**AI pan-tilt webcam: product brief**

**Who and why**
- People who teach, present or call from a desk move about, and a fixed webcam loses them. This one turns by itself to keep them in the picture.
- We sell it under our own brand and receive it finished and boxed. Each moving axis must therefore be run and checked before the product is closed.

**Volume**
- 150,000 a year.

**Where it is used**
- Indoors: on a desk, on top of a screen or on a tripod, with no loose adapters.
- Screens 5 to 30 mm thick. It may cover no more than 6 mm of the screen's front.
- Tripod screw: 1/4-20 UNC, projecting up to 5.5 mm.

**Size and mass**
- At most 55 mm wide, 55 mm deep and 75 mm high, standing on a desk and looking level.
- At most 110 g.

**Picture, sound and motion**
- Autofocus, with a diagonal field of at least 70°.
- Stereo sound. The camera's own motion must not be heard in the recording.
- Follows a person at least 125° to each side, 25° up and 60° down, at 100°/s or more.
- When asleep, the lens looks straight down.

**Power and data**
- One USB-C cable, 5 V, 2 W in use.
- Never more than 0.5 A from a standard port.

**Handling**
- A hand may turn the camera at any time, on or off.
- It survives 30 N pressed down on the camera head.
- It survives being forced at the end of its travel: 0.3 N m in pan, 0.25 N m in tilt, 1.1 N m on whatever moves to hold it on a screen.
- It survives 20 N on the USB socket as the plug goes in.
- No touched surface exceeds 50 °C in a 25 °C room.

**Appearance**
- No fastener shows.

The designer's answer:

**1. What the brief means in forces**

Moving the camera takes little torque; hands set the strength.
- Pan: allow 50 g turning at a 20 mm radius, or 2 × 10⁻⁵ kg m². Reaching 120°/s (2.1 rad/s) in 0.1 s takes 0.42 mN m.
- Tilt: allow 25 g at 15 mm, which takes 0.12 mN m. A centre of mass 1 mm off the axis adds 0.25 mN m.
- A hand at the pan stop brings 300 mN m, several hundred times the driving torque.

**2. One arm, with the head hung from it**

A fork would support the head on both sides. With a second arm as deep as the first, it would be about 50 mm wide and sweep a 53 mm circle, which nearly uses up the 55 mm. It would also need bearings aligned across two moulded arms.

I use one arm on the right. It ends in a drum that holds the tilt motor. The price is a cantilever, and a lens 5.9 mm to the left of the pan axis.

The tilt axis is 50.2 mm above the desk. The head's edges sweep a radius of 19.4 mm and clear the platter's ridge by 2.1 mm.

**3. Direct drive on both axes**

A small self-locking gear would put a hand's 0.3 N m on its teeth. On a 24 mm wheel that is 25 N. A tooth of module 0.3, 2.5 mm wide, would see 25 / (2.5 × 0.3 × 0.4) = 83 MPa, too much for acetal. Gears would also be heard by the microphones.

Both axes get an outer-rotor brushless motor 8.6 mm long, with 9 slots and 12 poles.

| Axis | Needed for motion | Rated | Peak | Rotor |
|---|---|---|---|---|
| Pan | 0.42 mN m | 3 mN m | 6.8 mN m | Ø24 |
| Tilt | 0.37 mN m | 2 mN m | 4.2 mN m | Ø21.6 |

The margin is for cable twist, bearing drag and cogging, all still to be measured. There is no brake: a steel counterweight balances the head, and a hand can push either axis.

Two linear Hall sensors per motor read the magnet ring from its open end. A sensor magnet on the shaft's end would block the cable bore.

**4. Bearings and shafts for a pressed head**

Each motor has two 6 × 10 × 3 bearings with centres 6.3 mm apart. In tilt, 30 N acts 22 mm from the farther bearing, so the nearer one takes 30 × 22 / 6.3 = 105 N against a static rating of 218 N. Pressed at the head's left edge, the lever is 36.4 mm and the load 173 N.

The hollow 304 shaft is 5.98 mm outside and 4.8 mm inside. At the nearer bearing it sees 30 × 15.7 / 12.3 mm³ = 38 MPa, or 73 MPa with the load at that edge; annealed 304 yields at about 205 MPa.

**5. Cables that twist, not a slip ring**

The pan turns 150° each way and never goes right round, so the image cable can run straight through both shafts. A slip ring would have to carry every image line.

Two micro-coax bundles and the two strands of the tilt lead, each 0.8 mm across, pass the pan shaft. Its PTFE liner leaves 4.5 mm, and the largest plug needs 4.2 mm endwise. Rubber clamps on both sides of the pan shaft keep the twist inside it.

**6. Stops in the mouldings**

- Pan: a lug under the platter meets two ribs in the base at ±150°. The force is 0.3 / 0.0193 = 16 N on about 1 mm², or 16 MPa.
- Tilt: a lug on the head's collar runs in a slot in the drum and stops at ±90°. The force is 0.25 / 0.0115 = 22 N on about 0.94 mm², or 23 MPa.

**7. One leaf for desk, screen and tripod**

A separate screen clip would be a loose adapter. Instead a leaf folds under the base. Shut, it is the foot and holds the tripod nut. Open, it bears on the screen's back while a lip on the base hooks over the front.

- The lip covers 4.5 mm of the screen.
- With the leaf upright there is 34.8 mm between the pads.
- Two friction inserts give 2 × 0.05 = 0.1 N m. The whole 94 g, even if it hung at the hinge 32 mm behind a 5 mm screen, would need 0.03 N m.
- With the leaf open, the ends of its four hinge screws would show. A soft black patch 0.2 mm thick covers each pair, and lies 0.25 mm below the face of the leaf's pad.

The leaf's stop has little room. It bears between 1.4 and 2.1 mm from the hinge axis, so 1.1 N m becomes about 630 N, or 100 MPa on a 9 mm wide face. The two 1.5 mm pins carry the reaction at about 180 MPa in shear. This is the most heavily loaded joint in the product.

**8. The base, from the bottom up**

- A zinc bottom cover carries the hinge and puts weight low.
- The main board's processor faces down. Its 0.8 W goes through a silicone pad, the shield can and a second pad into the cover.
- A 1 mm aluminium plate joins the pan motor, the main board and the four case screws, so the moulded floor is clamped between metal faces.
- The socket is soldered to the main board. Its 20 N goes through four standoffs, 5 N each.
- Two microphones sit 21.5 mm apart behind the front. Their foam rings are squeezed from 1.5 to 1 mm.

**9. Power within a plain port**

Everything but the motors draws 0.3 A. A switch limits both motors together to 0.2 A, or to 0.45 A on a 1.5 A port. At the full 0.2 A a motor running alone keeps four fifths of its peak torque or more.

**Making it at 150,000 a year**

- Base shell, yoke, yoke cover, drum cap, head shell and rear cover: injection-moulded PC-ABS, with draft and slides for side openings. The yoke's mould opens front to back, so its platter is a shallow roof.
- Bottom cover and leaf: die-cast in zinc and aluminium A380, with ribs instead of thick walls. Hinge bores and nut bore are machined.
- Plates, bracket, can and spring: stamped.
- Rotor cups: drawn from 430 stainless, which also carries the magnets' flux.
- Stator seats, shafts, collars and tripod nut: turned.
- Pads, patches and gaskets: pressed or die-cut.
- Bought: wound stators, magnet rings, bearings, camera module, friction inserts, connectors, liners and 32 screws.

**Order of assembly**

1. Build each motor as a unit and run it on the bench.
2. Pass the tilt lead down the arm and screw the tilt motor into the drum. Thread the camera cable through its shaft and down the arm, then add the head shell.
3. Fit the face with its camera, plug it in, then add heat plate, counterweight and rear cover.
4. Lay and clamp the cables under the platter. Slide the pan motor along them and screw it on.
5. Close yoke and drum, then set the yoke into the base. Two ramped keys turn the motor's seat until its holes line up.
6. Fit the plate, screw the pan motor through it and clamp the cables. Add microphones and boards, and plug in the four leads from below.
7. Close with the bottom cover, whose hinge inserts already carry their patches, then add base pad, leaf and foot pad.

For service, the pan motor unscrews once the stuck pad over the case screws and the lower cable clamp are peeled off; both must be replaced. The screws between tilt motor and head lie behind the rear cover. Its clips have square catches, so that cover must be forced off and replaced too.

**Check against the brief**

- Size: met, 48.4 × 46.5 × 64.2 mm within 55 × 55 × 75 mm. The head rises to 69.6 mm while tilting.
- Mass: met, 94 g of 110 g.
- Screens and cover over the front: met, up to 34.8 mm thick (30 mm asked) and 4.5 mm covered (6 mm allowed). On a 5 mm screen the leaf must reach 32 mm from its hinge, and reaches 36.8 mm.
- Tripod: 3.3 turns of thread. There is room for exactly 5.5 mm, and tightening the longest screw squeezes the foot pad, which stands 0.25 mm proud, so the tip would strike the bottom cover. The cover's recess must be made deeper by at least that much, which leaves at most 0.4 mm of zinc above it, and the screw is then to be tested.
- Field and autofocus: met, 78° against 70°.
- Stereo: met, two microphones.
- Motion: range met, ±140° pan, 30° up and 70° down, for 125°, 25° and 60°. The 120°/s has torque in hand; tracking with the cables twisted is to be tested.
- Sleep: position met, lens 90° down, at the stop. Whether drag and cogging hold it there with the motors off is to be tested.
- Power: 2 W met, 0.4 A × 5 V. The peak is 0.3 + 0.2 = 0.5 A with nothing to spare, so the switch must be set below 0.2 A by its full tolerance, and that tolerance is to be tested.
- Axes checked before closing: only the motors so far, on the bench. A run of both whole axes must be added after step 6, while the base is open and all leads are plugged in.
- Turning by hand: met, no gears or brake.
- 30 N on the head: bearings and shaft hold; the tilt bracket, its two screws and the moulded arm are to be tested.
- Pan and tilt stops: low stress on the lugs, 16 and 23 MPa where PC-ABS yields at about 50 MPa. Repeated blows are to be tested, and so are the tilt bracket and arm, which carry the pan load when a hand turns the head.
- Stand stop: to be tested, pins first. Before that, their bending across the 0.3 mm gap beside the knuckle must be added to the shear and compared with the insert maker's figure for strength.
- USB push: to be tested at the solder joints.
- Motion noise and surface temperature: to be tested.
- Hidden fasteners: met, with the leaf shut or open. Two patches cover the ends of its four hinge screws.

design.py (build123d, millimetres) builds the pieces and their assembly, and ends with product, the parts list, where each made piece names the folder of its shop programs. Its other words: bodies: what moves as one, the first standing still; joins: how the copies of a body hold; joints: a tree, each at 0 in the pose drawn; holds_by: the pair that keeps a setting, or hand, or load; lifted: off the floor for this move; stops: copies that meet at the end of a range; cables: drawn only; order: each copy with the way it comes from, and how far; show: about six seconds of the product at work; yearly: how many are made in a year; spec: the ratings, loads, sizes and flows of such a product; drives: what moves each axis; tools: tool points with their payload. Part 1 of 3:

FILE: design.py
"""Two-axis tracking webcam: base with a folding stand, pan yoke, tilting head."""
import math
from functools import cache

from build123d import *


# Base. A plan is (half width, half depth, corner radius, crown of the sides).
BASE_PLAN = (24.18, 23.17, 13.2, 0.45)
BASE_LEAN = 2
RIM_Z, SHOULDER_Z, BASE_TOP = 4.7, 23.3, 25.4
TOP_RING_D, OPENING_D = 42.4, 41
LIP_Y, LIP_COVE, LIP_ROUND = -16.6, 2, 1.1
USB_Z, USB_OPENING, USB_FLARE = 11.2, (9.4, 3.7), 0.7
MIC_X, MIC_Z, MIC_HOLE = 10.75, 11.6, 1.2
BASE_WALL, WALL = 1.25, 1.2
PLAY = 0.12  # across a turned part in a moulded seat, and each side of a moulded cover
DECK_Z, MOTOR_WELL_D, PAN_FACE_Z = 21.4, 26, 15.1  # the stepped well for platter and pan motor
POSTS = [(x, y) for x in (-18, 18) for y in (-12, 12)]  # the bottom cover's screws
PLATE_PINS = [(5.5, 9.5), (5.5, -9.5)]
LEAD_WINDOW = (8.4, 15, 5, 1.3)  # for the pan lead and its plug: from and to what radius, width, and height in the well's wall
PAN_RANGE, PAN_LUG = 150, 8  # degrees to each stop, and across the lug

# Bottom cover and stand
COVER_WALL, PAD_RECESS, PAD_T = 1, 0.3, 0.5
PAD_BACK, PAD_FLAP_W, PAD_FLAP_Z = 17.2, 37, 0.7  # the base pad's flap lines the lip
COVER_RIB_AT, COVER_RIB_W, COVER_RIB_TOP = (5.5, 19.6), 2.6, 7.6  # from the knuckle to the rear posts
SILL_W, SILL_TOP = 4.6, 6.6  # from the rear posts to the front ones, under the leads
POST_D, POST_BORE, POST_FLOOR = 5.2, 3.3, 1.7
HINGE_Y, HINGE_Z, KNUCKLE_R, KNUCKLE_W, KNUCKLE_GAP, NECK_W = 20.6, 2.35, 2.1, 16.4, 0.2, 8.4
STAND_RANGE = 100
TONGUE_W, TONGUE_R = 9, 1.4  # the leaf's stop, and how near it comes to the hinge's axis
LEAF_Z = (HINGE_Z - KNUCKLE_R, HINGE_Z + KNUCKLE_R)
LEAF_INSET, LEAF_TIP, LEAF_NOSE, LEAF_TOP = 0.15, -15.9, 1.8, 4.2
BEVEL_Y, BEVEL_DEPTH = -2.7, 0.7
GRIP_INSET, GRIP_T, GRIP_PROUD, GRIP_BACK = 1.4, 0.8, 0.3, 17
GRIP_NOTCH = (16.6, 12.4)  # half width and floor of the pad's notch round the hinge
TRIPOD_THREAD, TRIPOD_PITCH, TRIPOD_DEPTH = 6.35, 1.27, 5.5  # 1/4-20 UNC, and room for the screw to ISO 1222
NUT_D, NUT_KNURL, NUT_FLANGE, NUT_SEAT_Z, FOOT_HOLE_D = 8, 0.08, (10, 0.8), 2.8, 9
SLEEVE_D, SLEEVE_KNURL, SLEEVE_L, PIN_D, FLAG_Z = 2.5, 0.07, 5, 1.5, (-0.2, 1.7)  # friction pins
SLEEVE_SEAT = SLEEVE_L + 0.8
FLAG_SCREWS = [(10.3, -5.2), (13.6, -5.2)]  # from the hinge's middle
SCREW_PATCH = (6.1, 2.8, 0.2)  # over the ends of one flag's screws

# Mounting plate and the boards in the base
PLATE_T = 1
PLATE_TOP = PAN_FACE_Z - WALL
PLATE_Z = PLATE_TOP - PLATE_T
MAIN_T, BOARD_T, STACK = 1, 0.8, 1.5
USB_SHELL, USB_MOUTH, USB_FACE_Y = (8.94, 3.26, 7.35), (8.34, 2.56), 22.7  # USB Type-C receptacle
MAIN_TOP = USB_Z - 1.7
MAIN_Z = MAIN_TOP - MAIN_T
GIMBAL_Z = MAIN_TOP + STACK
MAIN_OUTLINE = [(14.8, -15.7), (14.8, 18), (11, 20.3), (6, 21.4), (-6, 21.4), (-11, 20.3), (-14.8, 18), (-14.8, 8.7), (-19.5, 8.7), (-19.5, -8.7), (-14.8, -8.7),
                (-14.8, -15.7), (4.6, -15.7), (4.6, -12.4), (7.8, -12.4), (7.8, -15.7)]  # the leads pass its sides and the notch in front
GIMBAL_OUTLINE = [(-3.4, -10.6), (-3.4, 13.4), (-14.8, 13.4), (-14.8, 8.7), (-19.5, 8.7), (-19.5, -8.7), (-14.8, -8.7), (-14.8, -10.6)]
STANDOFFS = [(-9.5, 16.6), (9.5, 16.6), (-10, -13.4), (10, -13.4)]
STANDOFF_D, STANDOFF_HOLE, STANDOFF_KNURL = 3, 2.4, 0.08
GIMBAL_NUTS, NUT_SPIGOT = [(-6.3, 10.6), (-17, -6.2)], 2.1
STACK_AT, STACK_WAYS, PROCESSOR_AT, PROCESSOR = (-9.4, -7.2), 30, (2, 1), (7, 7, 0.9)
CAN, CAN_T, CAN_GAP = (15, 13, 1.6), 0.3, 1
CAN_Z = MAIN_Z - CAN[2]
HEAT_PAD, HEAT_PAD_T, HEAT_PAD_GAP, CHIP_PAD_T = (7, 7), 1, 0.75, 0.5
TILT_SOCKET_AT, PAN_SOCKET_AT = (14, -5.3), (-16.6, 1.8)  # all four sockets lie under the main board
COAX_SOCKET_AT, MIC_SOCKET_AT = (14, 5.4), (0.4, -10.4)
PLATE_WINDOWS, PLATE_NOTCH = [(-17, -8, 3, 9.6), (10.5, 17.5, 4.6, 9.2)], (-18.6, 3.5)  # each window has a twin in front; the pan lead goes round the notch
MIC_SEAT_Y, GASKET, GASKET_SQUEEZE = -20.4, (4, 1.4, 1.5), 0.5
MIC_BOARD, MIC_LEAD_AT = (28, 8), (6.2, -1.1)
MIC_BOARD_Y = MIC_SEAT_Y + GASKET[2] - GASKET_SQUEEZE + BOARD_T  # its back
SPRING_T, SPRING_W, SPRING_R, SPRING_BENDS, SPRING_LEGS, SPRING_PRESS = 0.2, 9, 1.2, (60, 60), (1.5, 0.8), 0.4
SPRING_RIVETS, RIVET_D = [(-2.5, -10.6), (2.5, -10.6)], 1.2

# Both motors, along z from the stator seat's mounting face
MOTOR_L, CUP_T, CUP_R, CUP_HOLE = 8.6, 0.6, 1.2, 7.08
CUP_D, CUP_RIM = {"pan": 24, "tilt": 21.6}, {"pan": 4.2, "tilt": 3.3}  # the tilt cup runs on across the gap between collar and drum
HALL_BOARD_D, HALL_R = {"pan": 24, "tilt": 21.2}, {"pan": 10.7, "tilt": 9.35}
MAGNET_T, MAGNET_Z, AIR_GAP = 0.9, (4, 7), 0.2  # the ring overhangs the stator toward the Hall sensors
SLOTS, POLES, CORE_Z, END_TURNS, COIL_T = 9, 12, (4.3, 6.8), 0.8, 1.4
TOOTH_W, YOKE_R, SHOE_T = 1.4, 6.5, 0.55
WINDING_OHMS = 14  # from pin to pin
WINDING_PIN_R, WINDING_PIN_STEP, WINDING_PIN_D, WINDING_PIN_HOLE = 7.5, 18, 0.5, 0.7
FLANGE_D, FLANGE_T, PILOT_D, PILOT_L, SEAT_SCREW_R = 18.6, 2.2, 12.4, 1.1, 7.9
SHOULDER_D, TUBE_D, TUBE_END = 12.6, 11.4, 7
SEAT_FLAT, KEY_SPAN, KEY_T, KEY_H = 5.9, (4, 6.6), 1.2, 1.8  # the seat's flat lies against two keys
# MF106ZZ, slipped in and bonded. Their static rating is 218 N; 30 N on the head puts 105 N on the nearer one.
BEARING, BEARING_FLANGE, SEAT_BORE = (6, 10, 3), (11.2, 0.6), 10.02
SHAFT_D, SHAFT_BORE, SHAFT_STEP, SHAFT_HEAD = 5.98, 4.8, 7, (8.4, 1)
SHAFT_FLARE_D, SHAFT_TIP_FLARE_D, FLARE_ANGLE = 6.8, 5.1, 60
LINER_T, LINER_LIP, LINER_SLIT = 0.15, (5.6, 0.25), 0.1
COLLAR_D, COLLAR_BORE, COLLAR_L = 7.2, 6.02, 1
# A plate on the pan rotor and a bracket on the tilt rotor take their screws outside the cup.
MOUNT_T, ROTOR_SCREW_R, EAR_R, ROTOR_PIN_AT, ROTOR_PIN_D = 0.8, 14.2, 2.4, (-9, 0), 1.4
BRACKET_W, BRACKET_FRONT, BRACKET_BACK, BRACKET_L, BRACKET_R = 15.4, 6, 7, 6.2, 0.8  # front and back from the axis
BRACKET_HOLE_X, BRACKET_HOLE_L = 5.7, 4.1

# Yoke
PLATTER_D, PLATTER_TOP = 39.7, 28.7
YOKE_DRAFT = 1.8
ARM_X, ARM_DEPTH, ARM_FOOT, ARM_ROOT, ARM_EDGE = 12.1, 18.4, 4, 1, 0.4
TILT_Z = 50.2
DRUM_D, DRUM_END, DRUM_TAPER, DRUM_CHAMFER = 25.6, 21.5, 2, 0.85
PLATTER_T, SKIRT_Z, YOKE_COVER_Z, YOKE_COVER_T, YOKE_SCREW_R = 1.8, 23.2, 22.5, 1.1, 16.2
DRUM_BORE, TILT_FACE_X, WEB_T, WEB_PAD, WEB_SLOT = 22.3, 15.9, 1.8, 0.4, 4.4
CAP_D, CAP_T, HOOK_R, HOOK, HOOK_ROOT, BARB = 22.1, 1, 10.6, (1, 2.6), 0.3, 0.35
STRAND_D, STRAND_PITCH, ARM_CABLE_X = 0.8, 0.82, 17.15  # the four cables lie side by side
CLAMP_X, CLAMP, CLAMP_SLOT = {"yoke": 9.3, "base": 15}, (3, 6, 1.8), (3.3, 0.75)
TILT_RANGE, TILT_LUG, TILT_LUG_R, TILT_LUG_L = 90, 24, 11.8, 2

# Head: its pieces are built about its middle, with z toward the lens
HEAD_PLAN = (14.4, 14, 8, 0.25)
HEAD_X, HEAD_HALF, HEAD_CHAMFER = -5.9, 14, (0.55, 0.8)
COLLAR_GAP, GAP_EDGE = 0.4, 0.1
MOUTH_INSET, WINDOW_T = 1.1, 0.8
HEAD_WALL, WAIST_Z, FACE_T, SPIGOT_L = 1.65, -4, 1.1, 1.2  # the wall is thickest at the waist, where its cores meet
BEAD, CLIP, CLIP_BARB, CLIP_X = 0.5, (1.15, 4), 0.42, 3.2  # the rear cover's three clips and the beads that they catch on
RINGS, RING_R, SWIRL_R, LENS_HOLE_D, FLUTES, FLUTE_SLANT = 16, 10.5, 6.1, 6.5, 40, 25
LAMP_AT, LAMP_D = (-9, 8.7), 1
BARREL_D, BARREL_TOP, GLASS_D = 5.6, 10.7, 2.6
# One quarter of the outermost and the innermost ring of dimples; then each ring's share of the way between them, and its dimples' size
DIMPLES_OUT = [(0, 11), (2, 11), (4.1, 10.9), (6.3, 10.6), (8.6, 9.6), (10.4, 7.6), (11.2, 5.3), (11.5, 3.1), (11.5, 1)]
DIMPLES_IN = [(0, 8), (2, 8), (3.9, 7.9), (5.6, 7.7), (6.9, 7.1), (7.8, 6.1), (8.2, 4.7), (8.4, 2.9), (8.5, 1)]
DIMPLE_RINGS = [(0, 1.2), (0.25, 1.05), (0.43, 0.9), (0.62, 0.8), (0.77, 0.7), (0.9, 0.6), (1, 0.5)]
SENSOR_Z, MODULE, TRIM_BACK = 3.4, (10.5, 10.5, 4.3), 9.6
SENSOR_SCREWS, SENSOR_PINS, SENSOR_PIN_HOLE = [(7.4, 7.4), (7.4, -7.4)], [(1.8, 9.4), (1.8, -9.4)], 1.2
HEAD_SOCKET_AT = (4.2, 0)
FLEX_SOCKET_X, FLEX_SOCKET, FLEX_W, FLEX_T = 8.5, (2.6, 7.2, 1), 6, 0.12  # the socket's height is with its plug
HAT_X, HAT_W, HAT_T, HAT_R, HAT_TOP, HAT_SPAN = -3.4, 8, 0.8, 0.8, 10.4, 22.4  # the heat plate
PILLAR_Y, PILLAR_D, PILLAR_END = 8.6, 3.8, -6.6  # they stand between sensor board and heat plate
WEIGHT, WEIGHT_HOLE = (8, 21.6, 1.2), 1.8
DUST_RING = (12.4, 6.4, 1.6)

# Screws and plugs
SCREW_HEAD = {1.4: (2.5, 0.55), 1.6: (2.8, 0.55)}
PILOT, CLEAR = {1.4: 1.15, 1.6: 1.3}, {1.4: 1.6, 1.6: 1.8}
# Ways, pitch, height, and a plug's length in and out of its socket.
# Endwise, with its wires folded along it, a lead's plug needs a bore of 4.2 and a coax plug one of 3.3; the lined shafts have 4.5.
LEAD_PLUG, MIC_PLUG, COAX_PLUG = (8, 0.8, 1.75, 2, 1.2), (4, 0.8, 1.75, 2, 1.2), (20, 0.4, 1.2, 1.2, 0.8)
SOCKET_DEEP = 2.8
HALL_LEAD_R, WIRE_HOLE, WIRE_PITCH = {"pan": 10.4, "tilt": 9.4}, 0.45, 1.1

UP = (Align.CENTER, Align.CENTER, Align.MIN)
DOWN = (Align.CENTER, Align.CENTER, Align.MAX)
COLLAR_END = ARM_X - COLLAR_GAP - HEAD_X
ROTOR_FACE = TILT_FACE_X - MOTOR_L - HEAD_X
BRACKET_FACE = ROTOR_FACE - MOUNT_T
TRIM_TOP = HEAD_HALF - 0.05 - WINDOW_T
HAT_Z = SENSOR_Z - HEAT_PAD_GAP
WEIGHT_Z = PILLAR_END - HAT_T - WEIGHT[2]
GROOVE_Z = PLATTER_TOP - WALL - 0.05
ALONG_X = Plane((0, 0, TILT_Z), x_dir=(0, 1, 0), z_dir=(1, 0, 0))
# Each motor's frame; in its stator's, x points to the seat's flat and the lead.
PAN = Pos(0, 0, PAN_FACE_Z)
TILT = Plane((TILT_FACE_X, 0, TILT_Z), x_dir=(0, 0, 1), z_dir=(-1, 0, 0)).location
PAN_COILS, TILT_COILS = PAN * Rot(0, 0, 180), TILT * Rot(0, 0, 180)


def slope(degrees):
    return math.tan(math.radians(degrees))


def polar(r, degrees):
    return r * math.cos(math.radians(degrees)), r * math.sin(math.radians(degrees))


def three(r, start):
    return [polar(r, start + 120 * k) for k in range(3)]


def level(z):
    return Plane.XY.offset(z)


def squircle(plan, inset=0.0):
    """A rounded square of eight tangent arcs: four crowned sides and four corners."""
    a, b, r, crown = plan
    centre = Vector(a - crown - r, b - crown - r)
    ways = [Vector((centre.Y**2 - crown**2) / (2 * crown), centre.Y), Vector(1, 1), Vector(centre.X, (centre.X**2 - crown**2) / (2 * crown))]
    quarter = [centre + way.normalized() * (r - inset) for way in ways]
    half = [*quarter, Vector(0, b - inset), *(Vector(-p.X, p.Y) for p in quarter[::-1]), Vector(inset - a, 0)]
    points = [*half, *(-p for p in half), half[0]]
    with BuildSketch() as outline:
        with BuildLine():
            for k in range(0, 16, 2):
                ThreePointArc(*points[k:k + 3])
        make_face()
    return outline.sketch


def outline(points, radius=0.0):
    """A polygon with rounded corners."""
    turn = sum(a[0] * b[1] - b[0] * a[1] for a, b in zip(points, [*points[1:], points[0]]))
    with BuildSketch() as shape:
        Polygon(*(points if turn > 0 else points[::-1]), align=None)
        if radius:
            fillet(shape.vertices(), radius)
    return shape.sketch


def patch(x0, x1, y0, y1, radius=0.0):
    return outline([(x0, y0), (x1, y0), (x1, y1), (x0, y1)], radius)


def sector(r0, r1, start, end):
    with BuildSketch() as shape:
        with BuildLine():
            ThreePointArc(polar(r1, start), polar(r1, (start + end) / 2), polar(r1, end))
            Line(polar(r1, end), polar(r0, end))
            ThreePointArc(polar(r0, end), polar(r0, (start + end) / 2), polar(r0, start))
            Line(polar(r0, start), polar(r1, start))
        make_face()
    return shape.sketch


def mirrored(half):
    return [*half, *((-x, y) for x, y in half[::-1])]


def boss(sketch, root, tip, draft=0.0, mode=Mode.ADD, on=Plane.XY):
    """Extrudes a sketch from root to tip, up or down, narrowing by the draft."""
    for face in sketch.faces():
        solid = Solid.extrude(face, (0, 0, tip - root))
        if draft:
            solid = solid.draft([f for f in solid.faces() if abs(f.normal_at().Z) < 0.5], Plane((0, 0, 0), z_dir=(0, 0, tip - root)), draft)
        add(on.location * Pos(0, 0, root) * solid, mode=mode)


def pocket(sketch, mouth, floor, draft=0.0, on=Plane.XY):
    boss(sketch, mouth, floor, draft, Mode.SUBTRACT, on)


def posts(points, d, root, tip, draft=0.0, mode=Mode.ADD, on=Plane.XY):
    """Round bosses, d across at the tip and widening to the root by the draft."""
    with Locations(*[on.location * Location((x, y, root), (0 if tip > root else 180, 0, 0)) for x, y in points]):
        if draft:
            Cone(d / 2 + abs(tip - root) * slope(draft), d / 2, abs(tip - root), align=UP, mode=mode)
        else:
            Cylinder(d / 2, abs(tip - root), align=UP, mode=mode)


def holes(points, d, mouth, floor, draft=0.0, on=Plane.XY):
    posts(points, d, mouth, floor, draft, Mode.SUBTRACT, on)


def turned(profile, mode=Mode.ADD, on=Plane.XY):
    """Revolves a profile of (radius, z)."""
    revolve(on.location * (Plane.XZ * outline(profile)), Axis(on.origin, on.z_dir), mode=mode)


CENTRE = [(0, 0)]
SEAT_HOLES, PAN_SEAT_SCREWS, TILT_SEAT_SCREWS = (three(SEAT_SCREW_R, start) for start in (60, 0, 90))
PAN_ROTOR_SCREWS, YOKE_SCREWS = three(ROTOR_SCREW_R, 60), three(YOKE_SCREW_R, 36)
BRACKET_SCREWS = [(ROTOR_FACE - BRACKET_HOLE_L, side * BRACKET_HOLE_X) for side in (-1, 1)]
WEIGHT_SCREWS = [(0, -PILLAR_Y), (0, PILLAR_Y)]
PILLARS = [(HAT_X + x, y) for x, y in WEIGHT_SCREWS]
MICS = [(-MIC_X, 0), (MIC_X, 0)]


def seat_keys():
    """Two keys beside a motor's lead. Their ramps turn the stator seat until its flat slides down them and its holes are in line."""
    x = SEAT_FLAT + PLAY / 2
    with BuildPart() as keys:
        for side in (1, -1):
            with BuildSketch(Plane.XZ.offset(side * KEY_SPAN[0])):
                add(outline([(x, -0.1), (x + KEY_T, -0.1), (x + KEY_T, KEY_H), (x + KEY_T / 2, KEY_H), (x, KEY_H / 2)]))
            extrude(amount=side * (KEY_SPAN[1] - KEY_SPAN[0]))
    return keys.part


# ---------------------------------------------------------------- base

def base_plan(z, inset=0.0):
    """The base's leaning outline at a height."""
    return squircle(BASE_PLAN, inset + (z - RIM_Z) * slope(BASE_LEAN))


def stand_room(grow=0.0):
    """Side view of the room that the stand takes behind the lip."""
    y, z = LIP_Y - grow, RIM_Z + grow
    with BuildSketch(Plane.YZ) as room:
        Polygon((y - (RIM_Z - LIP_COVE + 2) * slope(BASE_LEAN), -2), (30, -2), (30, z), (y + (LIP_COVE + grow) * slope(BASE_LEAN), z), align=None)
        fillet(room.vertices().group_by(Axis.Y)[-1].sort_by(Axis.X)[0], LIP_COVE + grow)
    return room.sketch


@cache
def base_skin():
    shoulder = level(SHOULDER_Z) * base_plan(SHOULDER_Z)
    with BuildSketch(level(BASE_TOP)) as ring:
        with BuildLine():
            for arc in shoulder.edges():
                ThreePointArc(*[Vector((arc @ t).X, (arc @ t).Y).normalized() * TOP_RING_D / 2 for t in (0, 0.5, 1)])
        make_face()
    with BuildPart() as skin:
        boss(base_plan(0), 0, SHOULDER_Z, BASE_LEAN)
        loft([shoulder, ring.sketch], ruled=True)
        fillet([e for e in skin.edges() if abs((e @ 0).Z - SHOULDER_Z) + abs((e @ 1).Z - SHOULDER_Z) < 0.01], 0.8)
        fillet(skin.edges().group_by(Axis.Z)[0], LIP_ROUND)
        extrude(stand_room(), 30, both=True, mode=Mode.SUBTRACT)
    return skin.part


def shoulder_cores(ceiling):
    """They hollow the four corners under the shoulder."""
    r = OPENING_D / 2 + BASE_WALL
    with BuildPart() as cores:
        for start in (23, 117, 203, 297):
            with BuildSketch(mode=Mode.PRIVATE) as corner:
                add(sector(r, 30, start, start + 40))
                add(base_plan(SHOULDER_Z, BASE_WALL + 0.1), mode=Mode.INTERSECT)
                fillet(corner.vertices(), 0.4)
            boss(corner.sketch, ceiling, BASE_TOP, 1)
        turned([(0, ceiling), (r + 5, ceiling), (r + 5, SHOULDER_Z - 1.5), (r - 1, BASE_TOP - 1.2), (0, BASE_TOP - 1.2)], Mode.INTERSECT)
    return cores.part


@cache
def base_room():
    """The hollow of the base shell, with the motor well, bosses and ribs that hang into it."""
    ceiling, board_top, lean = DECK_Z - WALL, MIC_Z + MIC_BOARD[1] / 2, (BASE_TOP - MIC_Z) * slope(0.5)
    with BuildPart() as room:
        boss(base_plan(-1, BASE_WALL), -1, ceiling, BASE_LEAN)
        add(shoulder_cores(ceiling))
        holes(CENTRE, MOTOR_WELL_D + 2 * WALL, ceiling, PLATE_TOP, 1)
        holes(PLATE_PINS, 1.4, PLATE_TOP, PLATE_Z + 0.1)
        inner, outer, width, high = LEAD_WINDOW
        boss(patch(-outer, -inner, -width / 2, width / 2, 0.6), PLATE_TOP, PAN_FACE_Z + high, 1)
        holes(POSTS, 3.8, BASE_TOP, PLATE_TOP, 0.8)
        for x, y in POSTS:
            pocket(patch(x, math.copysign(23, x), y - 0.65, y + 0.65), BASE_TOP, PLATE_TOP + 0.4, 0.8)
        posts(POSTS, PILOT[1.6], PLATE_TOP, ceiling)
        for side in (-1, 1):  # gasket seat with its lead-in, the rib that sets its squeeze, and guide and top stop of the microphone board
            pocket(patch(side * (MIC_X - 2.6), side * (MIC_X + 2.3), -23, MIC_SEAT_Y + lean), BASE_TOP, MIC_Z - 2.3, 0.5)
            pocket(patch(side * (MIC_X - 2.1), side * (MIC_X + 2.1), -23, MIC_SEAT_Y - 0.05), MIC_Z - 2.3, MIC_Z - 3.2, 30)
            pocket(patch(side * (MIC_X - 3.3), side * (MIC_X - 2.15), -23, MIC_BOARD_Y - BOARD_T + lean), BASE_TOP, MIC_Z - 2.3, 0.5)
            pocket(patch(side * (MIC_BOARD[0] / 2 + 0.1), side * (MIC_BOARD[0] / 2 + 1.35), -23, MIC_BOARD_Y + 0.9), BASE_TOP, MIC_Z - 2.3, 0.5)
            pocket(patch(side * 4.5, side * 5.5, -23, MIC_BOARD_Y + 0.2), ceiling, board_top + 0.05, 0.5)
    return room.part


@cache
def base_well():
    with BuildPart() as well:
        posts(CENTRE, OPENING_D, BASE_TOP + 1, DECK_Z, 1)
        posts(CENTRE, MOTOR_WELL_D, DECK_Z, PAN_FACE_Z, 1)
        stop = PAN_RANGE + PAN_LUG / 2
        for start in (stop, 360 - stop - 6):
            pocket(sector(PLATTER_D / 2 - 1.05, 21, start, start + 6), DECK_Z, SKIRT_Z - 0.4)
        pilot = (PILOT_D + PLAY) / 2
        turned([(0, PLATE_TOP), (pilot, PLATE_TOP), (pilot, PAN_FACE_Z - 0.3), (pilot + 0.3, PAN_FACE_Z), (0, PAN_FACE_Z)])
        posts(PAN_SEAT_SCREWS, CLEAR[1.6], PAN_FACE_Z, PLATE_TOP)
        posts(SPRING_RIVETS, 2.4, PAN_FACE_Z, PLATE_TOP)
        add(PAN_COILS * seat_keys(), mode=Mode.SUBTRACT)
    return well.part


@cache
def usb_opening():
    with BuildPart() as opening:
        for y0, y1, grow in ((20.5, USB_FACE_Y, 0), (USB_FACE_Y, 23.2, USB_FLARE)):
            with BuildSketch(Plane.XZ.offset(-y0)), Locations((0, USB_Z)):
                SlotOverall(*USB_OPENING)
            with BuildSketch(Plane.XZ.offset(-y1)), Locations((0, USB_Z)):
                SlotOverall(USB_OPENING[0] + grow, USB_OPENING[1] + grow)
            loft()
    return opening.part


@cache
def mic_openings():
    with BuildPart() as openings:
        posts([(x, MIC_Z) for x, _ in MICS], MIC_HOLE, 24, 19.5, on=Plane.XZ)
    return openings.part


@cache
def make_base_shell():
    with BuildPart() as shell:
        add(base_skin())
        for hollow in (base_room(), base_well(), usb_opening(), mic_openings()):
            add(hollow, mode=Mode.SUBTRACT)
    return shell.part


def base_pad_outline(grow=0.0):
    """The base pad's plan, with its flap run on past the lip."""
    with BuildSketch() as pad:
        add(squircle(BASE_PLAN, 2.3 - grow))
        add(patch(-30, 30, LIP_Y + LIP_COVE + 0.5 - grow, PAD_BACK + grow), mode=Mode.INTERSECT)
        fillet(pad.vertices().group_by(Axis.Y)[-1], 1 + grow)
        add(patch(-PAD_FLAP_W / 2 - grow, PAD_FLAP_W / 2 + grow, -30, 0))
    return pad.sketch


@cache
def cover_hollows():
    """The pad's recess, the room for a tripod screw's tip and the screws' ways up the posts."""
    with BuildPart() as hollows:
        extrude(stand_room(PAD_RECESS), 30, both=True)
        boss(base_pad_outline(0.1), -1, RIM_Z + 1, mode=Mode.INTERSECT)
        posts(CENTRE, TRIPOD_THREAD + 0.5, RIM_Z, TRIPOD_DEPTH, 5)
        posts(POSTS, POST_BORE, RIM_Z, PLATE_Z - POST_FLOOR, 2)
        posts(POSTS, CLEAR[1.6], PLATE_Z - POST_FLOOR, PLATE_Z, 2)
    return hollows.part


@cache
def cover_casting():
    top = RIM_Z + COVER_WALL
    with BuildPart() as cover:
        boss(base_plan(0.1, BASE_WALL + PLAY), 0.1, top, BASE_LEAN)
        with BuildSketch(Plane.YZ):  # the trough that closes the lip
            add(patch(-30, 0, 0.1 + WALL, 10))
            add(Plane.YZ.to_local_coords(stand_room(COVER_WALL)), mode=Mode.SUBTRACT)
        extrude(amount=30, both=True, mode=Mode.SUBTRACT)
        for side in (-1, 1):  # rests for the microphone board
            boss(patch(side * 3.2, side * 4.8, MIC_BOARD_Y - 1.6, LIP_Y + 1), 0.5, MIC_Z - MIC_BOARD[1] / 2 - 0.05, 1.5)
        extrude(stand_room(), 30, both=True, mode=Mode.SUBTRACT)
        posts(POSTS, POST_D, top, PLATE_Z, 1.5)
        for side in (-1, 1):  # ribs and sills take the moment of the stand's stop to the screws
            root, end = (Vector(side * x, y) for x, y in (COVER_RIB_AT, POSTS[-1]))
            boss(Plane(root, x_dir=end - root, z_dir=(0, 0, 1)) * patch(0, (end - root).length, -COVER_RIB_W / 2, COVER_RIB_W / 2), top, COVER_RIB_TOP, 2)
            boss(patch(end.X - SILL_W / 2, end.X + SILL_W / 2, -end.Y, end.Y), top, SILL_TOP, 2)
        boss(patch(-KNUCKLE_W / 2, KNUCKLE_W / 2, HINGE_Y - KNUCKLE_R, HINGE_Y + 0.4, 0.5), top, COVER_RIB_TOP, 2)
        boss(patch(-4.6, PROCESSOR_AT[0] + 4.1, -4.6, PROCESSOR_AT[1] + 4.1, 2), top, CAN_Z - HEAT_PAD_GAP, 10)  # the heat pad's bed
        add(cover_hollows(), mode=Mode.SUBTRACT)
        add(knuckle())
    return cover.part


@cache
def make_bottom_cover():
    r = SLEEVE_D / 2
    point = SLEEVE_SEAT + (r - 0.15) / slope(59)  # the drill's
    with BuildPart() as cover:
        add(cover_casting())
        for side in (-1, 1):  # blind, so that the knuckle is solid behind the stop
            mouth = Plane((side * KNUCKLE_W / 2, HINGE_Y, HINGE_Z), z_dir=(-side, 0, 0))
            turned([(0, -1), (r, -1), (r, SLEEVE_SEAT), (0.15, point), (0, point)], Mode.SUBTRACT, mouth)
    return cover.part


def knuckle_front():
    """Front view of the knuckle, whose ends have draft."""
    return Plane.XZ * outline(mirrored([(KNUCKLE_W / 2 - 0.05, 0), (KNUCKLE_W / 2 + 0.05, RIM_Z)]))


def knuckle():
    """The middle of the stand's hinge, with the neck that ties it to the cover and a notch whose rear wall stops the leaf's tongue."""
    with BuildPart() as lump:
        with BuildSketch(Plane.YZ):
            with Locations((HINGE_Y, HINGE_Z)):
                Circle(KNUCKLE_R)
            add(outline([(HINGE_Y - KNUCKLE_R, HINGE_Z), (HINGE_Y + 1.2, HINGE_Z), (HINGE_Y + 1.1, RIM_Z), (HINGE_Y - KNUCKLE_R - 0.06, RIM_Z)]))
        extrude(amount=KNUCKLE_W, both=True)
        extrude(knuckle_front(), 30, dir=(0, 1, 0), mode=Mode.INTERSECT)
        boss(patch(-NECK_W / 2, NECK_W / 2, HINGE_Y, HINGE_Y + KNUCKLE_R - 0.25), HINGE_Z, RIM_Z, 1)
        with BuildPart(mode=Mode.SUBTRACT):
            with BuildSketch(Plane.YZ), Locations((HINGE_Y, HINGE_Z)):
                add(outline([(-4, KNUCKLE_R + 1), (-0.9, KNUCKLE_R + 1), (-0.8, 0), (0, 0), polar(4, 180 + STAND_RANGE), (-4, -4)]))
            extrude(amount=TONGUE_W, both=True)
            boss(patch(-TONGUE_W / 2 - KNUCKLE_GAP - 0.1, TONGUE_W / 2 + KNUCKLE_GAP + 0.1, 0, 30), 0, RIM_Z, 1, Mode.INTERSECT)
    return lump.part


@cache
def make_base_pad():
    """It lies under the base, and runs on round the cove and down the lip, so that only rubber bears on a screen."""
    with BuildPart() as pad:
        extrude(stand_room(PAD_RECESS), 30, both=True)
        extrude(stand_room(PAD_RECESS - PAD_T), 30, both=True, mode=Mode.SUBTRACT)
        boss(base_pad_outline(), PAD_FLAP_Z, RIM_Z + 1, mode=Mode.INTERSECT)
        holes(CENTRE, NUT_D, 0, RIM_Z + 1)
    return pad.part


def plate_outline():
    x, y = PLATE_NOTCH
    return outline([(-20.6, -14.2), (-17, -16.2), (17, -16.2), (20.6, -14.2), (20.6, 14.2), (12, 19.6), (5.4, 19.6), (5.4, 13.2), (-5.4, 13.2), (-5.4, 19.6), (-12, 19.6), (-20.6, 14.2),
                    (-20.6, y + 2), (x, y), (x, -y), (-20.6, -y - 2)], 1)


def plate_windows():
    return [patch(x0, x1, side * y0, side * y1, 1) for x0, x1, y0, y1 in PLATE_WINDOWS for side in (1, -1)]


PLATE_HOLES = [(POSTS + PAN_SEAT_SCREWS, CLEAR[1.6]), (PLATE_PINS, 1.6), (STANDOFFS, STANDOFF_HOLE), (SPRING_RIVETS, RIVET_D + 0.1)]
PLATE_BORE = BEARING_FLANGE[0] + 0.4


@cache
def make_mounting_plate():
    with BuildPart() as plate:
        boss(plate_outline(), 0, PLATE_T)
        for window in plate_windows():
            pocket(window, 0, PLATE_T)
        for points, d in (*PLATE_HOLES, (CENTRE, PLATE_BORE)):
            holes(points, d, 0, PLATE_T)
    return plate.part


def spring_foot():
    """Where the board spring's foot ends, so that its knee reaches into the microphone board."""
    turn, mid = math.radians(SPRING_BENDS[0]), SPRING_R + SPRING_T / 2
    return MIC_BOARD_Y - SPRING_PRESS + SPRING_T / 2 + mid + SPRING_LEGS[0] * math.cos(turn)


SPRING_HEEL = SPRING_RIVETS[0][1] + 1.8


@cache
def make_board_spring():
    with BuildPart() as spring:
        with BuildSketch(Plane.YZ):
            with BuildLine() as middle:
                run, heading = Line((SPRING_HEEL, -SPRING_T / 2), (spring_foot(), -SPRING_T / 2)), 180
                for turn, leg in zip(SPRING_BENDS, SPRING_LEGS):
                    bend, heading = JernArc(run @ 1, run % 1, SPRING_R + SPRING_T / 2, turn), heading + turn
                    run = PolarLine(bend @ 1, leg, heading)
            trace(middle.line, SPRING_T)
        extrude(amount=SPRING_W / 2, both=True)
        holes(SPRING_RIVETS, RIVET_D + 0.1, 0, -SPRING_T)
    return spring.part


@cache
def make_mic_gasket():
    with BuildPart() as gasket:
        posts(CENTRE, GASKET[0], 0, GASKET[2])
        holes(CENTRE, GASKET[1], 0, GASKET[2])
    return gasket.part


@cache
def make_shield_can():
    """Its top lies on z = 0, and four walls stand up from it toward the board."""
    reach = 2 * CAN_T
    with BuildPart() as can:
        for across, along, plane in ((CAN[0], CAN[1], Plane.XZ), (CAN[1], CAN[0], Plane.YZ)):
            with BuildSketch(plane):
                add(patch(-across / 2, across / 2, 0, 2 * CAN[2], reach))
                add(patch(CAN_T - across / 2, across / 2 - CAN_T, CAN_T, 2 * CAN[2], CAN_T), mode=Mode.SUBTRACT)
                add(patch(-across, across, CAN[2], 3 * CAN[2]), mode=Mode.SUBTRACT)
            extrude(amount=along / 2 - CAN_GAP, both=True)
    return can.part


def heat_pad_outline():
    return patch(-HEAT_PAD[0] / 2, HEAT_PAD[0] / 2, -HEAT_PAD[1] / 2, HEAT_PAD[1] / 2, 0.5)


@cache
def make_heat_pad(thickness):
    with BuildPart() as pad:
        boss(heat_pad_outline(), 0, thickness)
    return pad.part


# ---------------------------------------------------------------- stand

def leaf_nose(grow=0.0):
    """Side view of the leaf, rounded over its front edge."""
    with BuildSketch(Plane.YZ) as side:
        add(patch(LEAF_TIP - grow, 30, -1, LEAF_TOP + grow))
        fillet(side.vertices().group_by(Axis.X)[0].sort_by(Axis.Y)[-1], LEAF_NOSE + grow)
    return side.sketch


@cache
def leaf_skin():
    a, b, r, crown = BASE_PLAN
    sections = []
    for turn in (0, 25, 50, 72):  # the top edge is round at the hinge and runs out along the sides
        rise, back = math.sin(math.radians(turn)) / math.sin(math.radians(72)), KNUCKLE_R * (1 - math.cos(math.radians(turn)))
        sections.append(Pos(0, -back / 2, HINGE_Z + rise * KNUCKLE_R) * squircle((a, b - back / 2, r, crown), LEAF_INSET + 0.08 * rise + 0.1 * back))
    with BuildPart() as bevel:
        with BuildSketch(Plane.YZ):
            add(patch(-30, BEVEL_Y, HINGE_Z + 0.1, 10, 2))
        extrude(amount=30, both=True)
        pocket(squircle(BASE_PLAN, LEAF_INSET + 0.12), HINGE_Z, 11, math.degrees(math.atan(BEVEL_DEPTH / KNUCKLE_R)))
    with BuildPart() as skin:
        boss(squircle(BASE_PLAN, LEAF_INSET), LEAF_Z[0], HINGE_Z)
        fillet(skin.edges().group_by(Axis.Z)[0], KNUCKLE_R - 0.1)
        loft(sections)
        extrude(leaf_nose(), 30, both=True, mode=Mode.INTERSECT)
        add(bevel.part, mode=Mode.SUBTRACT)
    return skin.part


def grip(grow=0.0):
    """The leaf's soft face, which wraps over the nose and stands proud of the casting all round it."""
    with BuildPart() as layer:
        with BuildSketch():
            add(squircle(BASE_PLAN, GRIP_INSET - grow))
            add(patch(-30, 30, -30, GRIP_BACK + grow), mode=Mode.INTERSECT)
            add(patch(grow - GRIP_NOTCH[0], GRIP_NOTCH[0] - grow, GRIP_NOTCH[1] + grow, 30, 1), mode=Mode.SUBTRACT)
        extrude(amount=10)
        split(bisect_by=level(HINGE_Z + 0.1 - grow))
        extrude(leaf_nose(GRIP_PROUD), 30, both=True, mode=Mode.INTERSECT)
        extrude(leaf_nose(GRIP_PROUD - GRIP_T), 30, both=True, mode=Mode.SUBTRACT)
    return layer.part


@cache
def make_leaf_pad():
    with BuildPart() as pad:
        add(grip())
        holes(CENTRE, NUT_D + 0.2, 0, 10)
    return pad.part


def foot_pad_outline(grow=0.0):
    with BuildSketch() as pad:
        add(squircle(BASE_PLAN, 3.2 - grow))
        add(patch(-30, 30, -14.2 - grow, 17.2 + grow), mode=Mode.INTERSECT)
        fillet([v for v in pad.vertices() if abs(v.Y) > 14], 3 + grow)
    return pad.sketch


@cache
def make_foot_pad():
    with BuildPart() as pad:
        boss(foot_pad_outline(), 0, PAD_T)
        holes(CENTRE, FOOT_HOLE_D, 0, PAD_T)
    return pad.part


def flag_outline(side=1, grow=0.0):
    """A friction pin's flag, from the hinge's middle."""
    x, y = KNUCKLE_W / 2 + KNUCKLE_GAP + 0.1, FLAG_SCREWS[0][1]
    return outline([(side * u, v) for u, v in [(x - 3 * grow, 0), (x + 1.8 + grow, 0), (x + 1.8 + grow, -2.2 + grow), (FLAG_SCREWS[1][0] + 1.7 + grow, y + 1.5 + grow),
                                               (FLAG_SCREWS[1][0] + 1.7 + grow, y - 1.7 - grow), (x - 3 * grow, y - 1.7 - grow)]])


LEAF_SCREWS = [(side * x, HINGE_Y + y) for side in (1, -1) for x, y in FLAG_SCREWS]
LEAF_SCREW_Z = PAD_T + SCREW_HEAD[1.6][1]


@cache
def leaf_hollows():
    """What is sunk into the leaf's top: the knuckle's slot beside the tongue, the flags' beds, the nut's seat and the pockets between its ribs."""
    slot, floor = KNUCKLE_W / 2 + KNUCKLE_GAP, PAD_T + WALL
    with BuildPart() as hollows:
        boss(patch(-slot - 0.1, slot + 0.1, HINGE_Y - KNUCKLE_R - KNUCKLE_GAP - 0.15, 25), 5, 0, 1.5)
        pocket(patch(-TONGUE_W / 2, TONGUE_W / 2, 0, HINGE_Y - TONGUE_R), HINGE_Z, 5, 1.5)
        pocket(patch(-TONGUE_W / 2, TONGUE_W / 2, 0, HINGE_Y - TONGUE_R), HINGE_Z, 0, 1.5)
        for side in (1, -1):
            boss(Pos(0, HINGE_Y) * flag_outline(side, 0.25), 5, HINGE_Z + FLAG_Z[0], 2)
            boss(patch(side * (slot - 0.5), side * (slot + 2.2), HINGE_Y - PIN_D / 2 - 0.15, HINGE_Y + PIN_D / 2 + 0.15), 5, HINGE_Z - PIN_D / 2 - 0.05, 2)
            for (x0, x1), (y0, y1) in ((across, along) for across in ((6.9, 13), (14.5, 20)) for along in ((-12, -5), (-3.5, 3.5), (5, 11.5))):
                boss(patch(side * x0, side * x1, y0, y1, 1.4), 4, floor, 5)
        for y0, y1 in ((-12, -6.6), (6.6, 11.5)):
            boss(patch(-5.4, 5.4, y0, y1, 1.4), 4, floor, 5)
        posts(CENTRE, NUT_FLANGE[0] + 0.3, 5, NUT_SEAT_Z, 5)
        posts(CENTRE, NUT_D - 0.7, NUT_SEAT_Z, PAD_T, 5)
    return hollows.part


@cache
def leaf_casting():
    with BuildPart() as leaf:
        add(leaf_skin())
        add(grip(0.08), mode=Mode.SUBTRACT)
        add(leaf_hollows(), mode=Mode.SUBTRACT)
        with BuildSketch(Plane.YZ), Locations((HINGE_Y, HINGE_Z)):  # the tongue's underside is the stop face
            root = -KNUCKLE_R - KNUCKLE_GAP
            add(outline([(0, 0), (root + 0.15, 0), (root, -0.5), (root - 0.1, -HINGE_Z), (0, -HINGE_Z)]))
        extrude(amount=TONGUE_W / 2 + 0.1, both=True, mode=Mode.SUBTRACT)
        pocket(foot_pad_outline(0.1), 0, PAD_T)
        (near, y), (far, _), r = *LEAF_SCREWS[:2], SCREW_HEAD[1.6][0] / 2 + 0.2
        for side in (1, -1):  # one recess for each pair of screw heads
            pocket(patch(side * (near - r), side * (far + r), y - r, y + r, r - 0.3), PAD_T, LEAF_SCREW_Z, 5)
    return leaf.part


@cache
def make_stand_leaf():
    with BuildPart() as leaf:
        add(leaf_casting())
        holes(CENTRE, NUT_D, 0, 5)
        holes(LEAF_SCREWS, CLEAR[1.6], 0, HINGE_Z)
    return leaf.part


def nut_profile():
    r, f, low, top = (NUT_D + NUT_KNURL) / 2, NUT_FLANGE[0] / 2, LEAF_Z[0], LEAF_Z[1] - 0.05
    return [(r - 0.15, low), (r, low + 0.4), (r, NUT_SEAT_Z), (f, NUT_SEAT_Z), (f, NUT_SEAT_Z + NUT_FLANGE[1]), (NUT_D / 2, NUT_SEAT_Z + NUT_FLANGE[1]), (NUT_D / 2, top)]


@cache
def make_tripod_nut():
    """Its knurl keeps it from turning, and a tripod screw draws its flange down onto the leaf."""
    outside = nut_profile()
    with BuildPart() as nut:
        turned([*outside, (TRIPOD_THREAD / 2, outside[-1][1]), (TRIPOD_THREAD / 2, outside[0][1])])
    return nut.part


@cache
def make_friction_sleeve(side):
    """Along x from the hinge's middle."""
    mouth = side * KNUCKLE_W / 2
    with BuildPart() as sleeve:
        posts(CENTRE, SLEEVE_D + SLEEVE_KNURL, mouth, mouth - side * SLEEVE_L, on=Plane.YZ)
        holes(CENTRE, PIN_D, mouth, mouth - side * (SLEEVE_L - 0.5), on=Plane.YZ)
    return sleeve.part


@cache
def make_friction_pin(side):
    mouth = side * KNUCKLE_W / 2
    hub = mouth + side * (KNUCKLE_GAP + 0.1)
    with BuildPart() as pin:
        posts(CENTRE, PIN_D, hub + side * 1.8, mouth - side * (SLEEVE_L - 0.7), on=Plane.YZ)
        boss(flag_outline(side), *FLAG_Z)
        holes([(side * x, y) for x, y in FLAG_SCREWS], 1.6, *FLAG_Z)
    return pin.part


@cache
def make_screw_patch():
    """It hides the ends of a flag's two screws when the leaf is open."""
    across, along, thickness = SCREW_PATCH
    with BuildPart() as cover:
        boss(patch(-across / 2, across / 2, -along / 2, along / 2, 0.5), 0, thickness)
    return cover.part


# ---------------------------------------------------------------- motors

def seat_profile():
    """The outside, from the pilot to the end of the bearing tube."""
    pilot, flange, shoulder, tube = PILOT_D / 2, FLANGE_D / 2, SHOULDER_D / 2, TUBE_D / 2
    return [(pilot - 0.3, -PILOT_L), (pilot, 0.3 - PILOT_L), (pilot, 0), (flange, 0), (flange, FLANGE_T), (shoulder, FLANGE_T),
            (shoulder, CORE_Z[0]), (tube, CORE_Z[0]), (tube, TUBE_END - 0.3), (tube - 0.15, TUBE_END)]


def seat_bore():
    """The inside, back to the pilot: one bore for both bearings, with a lead-in at each end."""
    bore = SEAT_BORE / 2
    return [(bore + 0.15, TUBE_END), (bore, TUBE_END - 0.3), (bore, 0.3 - PILOT_L), (bore + 0.15, -PILOT_L)]


@cache
def make_stator_seat():
    """Its flat clocks it in its mount and the Hall board on it, and lays the back of that board bare where the winding and the lead are soldered."""
    with BuildPart() as seat:
        turned([*seat_profile(), *seat_bore()])
        pocket(patch(SEAT_FLAT, FLANGE_D, -FLANGE_D, FLANGE_D), -PILOT_L, TUBE_END)
        holes(SEAT_HOLES, 1.6, 0, FLANGE_T)
    return seat.part


SHAFT_SHOULDER = TUBE_END + BEARING_FLANGE[1]
SHAFT_TIP = -PILOT_L - BEARING_FLANGE[1] - COLLAR_L
MOUNT_TOP = MOTOR_L + MOUNT_T
SHAFT_TOP = MOUNT_TOP + SHAFT_HEAD[1]
FLARE_L, TIP_FLARE_L = ((mouth - SHAFT_BORE) / 2 / slope(FLARE_ANGLE / 2) for mouth in (SHAFT_FLARE_D, SHAFT_TIP_FLARE_D))


def shaft_profile():
    r, step, head = SHAFT_D / 2, SHAFT_STEP / 2, SHAFT_HEAD[0] / 2
    return [(r - 0.15, SHAFT_TIP), (r, SHAFT_TIP + 0.4), (r, SHAFT_SHOULDER), (step, SHAFT_SHOULDER), (step, MOUNT_TOP), (head, MOUNT_TOP), (head, SHAFT_TOP - 0.2), (head - 0.2, SHAFT_TOP)]


@cache
def make_hollow_shaft():
    """Both mouths are flared for the cables."""
    bore = SHAFT_BORE / 2
    with BuildPart() as shaft:
        turned([*shaft_profile(), (SHAFT_FLARE_D / 2, SHAFT_TOP), (bore, SHAFT_TOP - FLARE_L), (bore, SHAFT_TIP + TIP_FLARE_L), (SHAFT_TIP_FLARE_D / 2, SHAFT_TIP)])
    return shaft.part


@cache
def make_shaft_liner():
    """A bush for the cables, with a lip at one end and a flare at the other. It is slit, and curls up to go in."""
    r, lip = SHAFT_BORE / 2, LINER_LIP[0] / 2
    outside = [(lip, SHAFT_TIP - LINER_LIP[1]), (r, SHAFT_TIP), (r, SHAFT_TOP - FLARE_L), (SHAFT_FLARE_D / 2, SHAFT_TOP)]
    with BuildPart() as liner:
        turned([*outside, *((x - LINER_T, z) for x, z in outside[::-1])])
        pocket(patch(-SHAFT_FLARE_D, 0, -LINER_SLIT / 2, LINER_SLIT / 2), SHAFT_TIP - 1, SHAFT_TOP)
    return liner.part


def collar_profile():
    r, bore = COLLAR_D / 2, COLLAR_BORE / 2
    return [(bore, 0), (r, 0), (r, COLLAR_L - 0.15), (r - 0.15, COLLAR_L), (bore + 0.1, COLLAR_L), (bore, COLLAR_L - 0.17)]


@cache
def make_shaft_collar():
    """Its nose bears on the bearing's inner ring only. It is bonded under a weight of 5 N, which takes the play out of both bearings."""
    with BuildPart() as collar:
        turned(collar_profile())
    return collar.part


def drawn_cup(d, rim, top, corner):
    with BuildPart() as solid:
        posts(CENTRE, d, rim, top)
        fillet(solid.edges().sort_by(Axis.Z)[-1], corner)
    return solid.part

@cache
def make_rotor_cup(axis):
    with BuildPart() as cup:
        add(drawn_cup(CUP_D[axis], CUP_RIM[axis], MOTOR_L, CUP_R + CUP_T))
        add(drawn_cup(CUP_D[axis] - 2 * CUP_T, 0, MOTOR_L - CUP_T, CUP_R), mode=Mode.SUBTRACT)
        holes(CENTRE, CUP_HOLE, 0, MOTOR_L)
    return cup.part


def rotor_plate_outline():
    """A triangle, rounded about the three screws."""
    return outline(three(ROTOR_SCREW_R + 2 * EAR_R, 60), EAR_R)


ROTOR_PLATE_HOLES = [(CENTRE, CUP_HOLE), (PAN_ROTOR_SCREWS, CLEAR[1.4]), ([ROTOR_PIN_AT], ROTOR_PIN_D + 0.2)]


@cache
def make_rotor_plate():
    with BuildPart() as plate:
        boss(rotor_plate_outline(), 0, MOUNT_T)
        for points, d in ROTOR_PLATE_HOLES:
            holes(points, d, 0, MOUNT_T)
    return plate.part


def bracket_outline(back):
    """The tilt bracket's plan as far as y = back, round in front."""
    with BuildSketch() as plan:
        add(patch(-BRACKET_W / 2, BRACKET_W / 2, -BRACKET_FRONT, back))
        fillet(plan.vertices().group_by(Axis.Y)[0], BRACKET_FRONT - 1)
    return plan.sketch


@cache
def make_tilt_bracket():
    """It lies on the rotor cup at z = 0. Its flange reaches into the head, where it is screwed from the rear."""
    middle = BRACKET_BACK - MOUNT_T / 2
    with BuildPart() as bracket:
        with BuildSketch(Plane.YZ):
            with BuildLine() as line:
                FilletPolyline((-BRACKET_FRONT, MOUNT_T / 2), (middle, MOUNT_T / 2), (middle, BRACKET_L), radius=BRACKET_R + MOUNT_T / 2)
            trace(line.line, MOUNT_T)
        extrude(amount=BRACKET_W / 2, both=True)
        boss(bracket_outline(BRACKET_BACK + 1), 0, BRACKET_L, mode=Mode.INTERSECT)
        holes(CENTRE, CUP_HOLE, 0, MOUNT_T)
        holes([(side * BRACKET_HOLE_X, BRACKET_HOLE_L) for side in (-1, 1)], CLEAR[1.6], 0, -BRACKET_BACK, on=Plane.XZ)
    return bracket.part


def magnet_bore(axis):
    return CUP_D[axis] - 2 * (CUP_T + MAGNET_T)


@cache
def make_magnet_ring(axis):
    with BuildPart() as ring:
        posts(CENTRE, CUP_D[axis] - 2 * CUP_T - 0.1, *MAGNET_Z)
        holes(CENTRE, magnet_bore(axis), *MAGNET_Z)
    return ring.part


@cache
def make_stator_core(axis):
    r = magnet_bore(axis) / 2 - AIR_GAP
    with BuildPart() as core:
        with BuildSketch(level(CORE_Z[0])):
            Circle(YOKE_R)
            with PolarLocations(0, SLOTS):
                add(patch(0, r - SHOE_T / 2, -TOOTH_W / 2, TOOTH_W / 2))
                add(sector(r - SHOE_T, r, -15.5, 15.5))
            Circle(TUBE_D / 2 + 0.02, mode=Mode.SUBTRACT)
        extrude(amount=CORE_Z[1] - CORE_Z[0])
    return core.part


WINDING_PINS = [polar(WINDING_PIN_R, WINDING_PIN_STEP * k) for k in (-1, 0, 1)]


@cache
def make_winding(axis):
    """Nine coils in star, their crossovers, and a terminal bar whose three pins go through the Hall board and clock the stator."""
    inner, outer = YOKE_R + 0.05, magnet_bore(axis) / 2 - AIR_GAP - SHOE_T - 0.25
    half, low, high = TOOTH_W / 2, *CORE_Z
    with BuildPart() as coil:
        boss(patch(-half - COIL_T, half + COIL_T, low - END_TURNS, high + END_TURNS, 0.9), inner, outer, on=Plane.YZ)
        pocket(patch(-half, half, low, high), inner, outer, on=Plane.YZ)
    with BuildPart() as winding:
        with PolarLocations(0, SLOTS):
            add(coil.part)
        turned([(inner - 0.15, low - 0.6), (inner + 0.4, low - 0.6), (inner + 0.4, low - 0.2), (inner - 0.15, low - 0.2)])
        boss(sector(WINDING_PIN_R - 0.5, WINDING_PIN_R + 0.5, -WINDING_PIN_STEP - 4, WINDING_PIN_STEP + 4), FLANGE_T + BOARD_T, low - END_TURNS + 0.1)
        posts(WINDING_PINS, WINDING_PIN_D, FLANGE_T + BOARD_T, FLANGE_T - 0.6)
    return winding.part


@cache
def make_bearing_outer():
    """The flange's outer face lies on z = 0."""
    r, flange, width = BEARING[1] / 2, BEARING_FLANGE[0] / 2, BEARING[2]
    land, shield = r - 0.5, BEARING[0] / 2 + 0.55
    with BuildPart() as ring:
        turned([(land, 0), (flange, 0), (flange, BEARING_FLANGE[1]), (r, BEARING_FLANGE[1]), (r, width), (land, width), (land, width - 0.2), (shield, width - 0.2), (shield, 0.2), (land, 0.2)])
    return ring.part


@cache
def make_bearing_inner():
    with BuildPart() as ring:
        bore, width, edge = BEARING[0] / 2, BEARING[2], 0.12
        turned([(bore + edge, 0), (bore + 0.5, 0), (bore + 0.5, width), (bore + edge, width), (bore, width - edge), (bore, edge)])
    return ring.part


# ---------------------------------------------------------------- yoke

def arm_edge():
    """What a round takes off the arm's inner edge; it runs out in the foot."""
    arm = ARM_DEPTH / 2
    start = Plane(Pos(ARM_X + 0.05 + arm * slope(YOKE_DRAFT), arm, PLATTER_TOP + ARM_FOOT - 0.4) * Rot(0, 0, -YOKE_DRAFT))
    with BuildPart() as sliver:
        with BuildSketch(start) as corner:
            Rectangle(1.8 * ARM_EDGE, 1.8 * ARM_EDGE)
            with Locations((ARM_EDGE - 0.01, 0.02 - ARM_EDGE)):
                Circle(ARM_EDGE, mode=Mode.SUBTRACT)
        extrude(amount=TILT_Z)
        revolve(corner.sketch, Axis(start.from_local_coords((0, 0.6 * ARM_FOOT)), start.x_dir), 47)
    return sliver.part


@cache
def yoke_skin():
    draft, r, arm = slope(YOKE_DRAFT), PLATTER_D / 2, ARM_DEPTH / 2
    with BuildPart() as skin:
        with BuildSketch(Plane.YZ) as side:
            add(outline(mirrored([(r + 1, SKIRT_Z), (r + 1, PLATTER_TOP - (r + 1) * draft), (arm, PLATTER_TOP - arm * draft), (arm, TILT_Z)])))
            fillet([v for v in side.vertices() if abs(abs(v.X) - arm) < 0.01 and v.Y < PLATTER_TOP], ARM_FOOT)
        extrude(amount=r + 1, both=True)
        with Locations((0, 0, SKIRT_Z)):
            Cylinder(r, TILT_Z, align=UP, rotation=(0, 0, 90), mode=Mode.INTERSECT)
        with BuildSketch(Plane.XZ, mode=Mode.PRIVATE) as front:
            add(patch(-30, ARM_X + 0.05, PLATTER_TOP, 60))
            fillet(front.vertices().group_by(Axis.X)[-1].sort_by(Axis.Y)[0], ARM_ROOT)
        for way in (1, -1):  # the platter's ridge and the crease of the arm
            extrude(front.sketch, 25, dir=(draft, way, -draft), mode=Mode.SUBTRACT)
        fillet([e for e in skin.edges() if abs(math.hypot((e @ 0.5).X, (e @ 0.5).Y) - r) < 0.01 and SKIRT_Z + 3 < (e @ 0.5).Z < TILT_Z - 1], ARM_EDGE)
        add([arm_edge(), arm_edge().mirror(Plane.XZ)], mode=Mode.SUBTRACT)
        end = DRUM_D / 2 - (DRUM_END - DRUM_CHAMFER - ARM_X) * slope(DRUM_TAPER)
        turned([(0, ARM_X), (DRUM_D / 2 - GAP_EDGE, ARM_X), (DRUM_D / 2, ARM_X + GAP_EDGE), (end, DRUM_END - DRUM_CHAMFER), (end - DRUM_CHAMFER, DRUM_END), (0, DRUM_END)], on=ALONG_X)
    return skin.part


@cache
def platter_room():
    """The hollow under the platter, with a groove for the cables, and up the arm, which ends in a window into the drum."""
    draft, bore, rotor, flange = slope(YOKE_DRAFT), PLATTER_D / 2 - WALL, PAN_FACE_Z + MOUNT_TOP, (SHAFT_HEAD[0] + PLAY) / 2
    roof, seat, groove, side = PLATTER_TOP - PLATTER_T, YOKE_COVER_Z + YOKE_COVER_T, CLAMP[1] / 2 + PLAY, ARM_DEPTH / 2
    with BuildPart() as channel:
        with BuildSketch(mode=Mode.PRIVATE) as section:
            Circle(bore - 0.1)
            add(patch(ARM_X + 1.5, 30, WALL - ARM_DEPTH / 2, ARM_DEPTH / 2 - WALL), mode=Mode.INTERSECT)
            fillet(section.vertices(), 0.8)
        boss(section.sketch, roof - 1, TILT_Z - 6, 0.6)
        holes(CENTRE, DRUM_BORE + 2 * WALL + 0.4, 0, 30, on=ALONG_X)
        boss(patch(TILT_FACE_X - 1.1, bore - 0.55, -3.4, 3.4, 0.6), TILT_Z - 14, TILT_Z - 9, 0.6)
    with BuildPart() as room:
        with BuildSketch(Plane.YZ):
            add(outline([(-20, SKIRT_Z - 2), (20, SKIRT_Z - 2), (20, roof - 20 * draft), (0, roof), (-20, roof - 20 * draft)]))
        extrude(amount=20, both=True)
        posts(CENTRE, 2 * bore - 0.1, SKIRT_Z - 2, roof + 1, 1, Mode.INTERSECT)
        turned([(flange + 0.3, rotor), (flange + 1.3, rotor), (flange + 1.4, roof), (flange - 0.02, roof), (flange, rotor + 0.3)], Mode.SUBTRACT)
        boss(patch(0, ARM_X + 2, -groove, groove), rotor, GROOVE_Z)
        for way in (1, -1):  # the arm's side walls run on as ribs to the rotor's three bosses
            (x, y), (far, _) = PAN_ROTOR_SCREWS[:2]
            rib = [(far, 0), (x, y - 0.5), (ARM_X, side - WALL), (bore, side - WALL), (bore, side), (ARM_X + 0.2, side), (x, y + 0.8), (far, 1.3)]
            pocket(outline([(u, way * v) for u, v in rib]), roof, rotor + 0.1, 0.5)
        holes(PAN_ROTOR_SCREWS, 3.2, roof, rotor, 0.5)
        posts(PAN_ROTOR_SCREWS, PILOT[1.4], rotor, rotor + 3.2)
        holes([ROTOR_PIN_AT], 2.2, roof, rotor, 0.5)
        holes([ROTOR_PIN_AT], ROTOR_PIN_D - 0.2, rotor, rotor - MOUNT_T + 0.1, 8)
        for x, y in YOKE_SCREWS:
            pocket(Rot(0, 0, math.degrees(math.atan2(y, x))) * patch(YOKE_SCREW_R, bore + 1, -0.5, 0.5), roof, seat + 0.3, 0.5)
        holes(YOKE_SCREWS, 3.2, roof, seat, 0.5)
        posts(YOKE_SCREWS, PILOT[1.4], seat, seat + 3.4)
        add(channel.part)
    return room.part
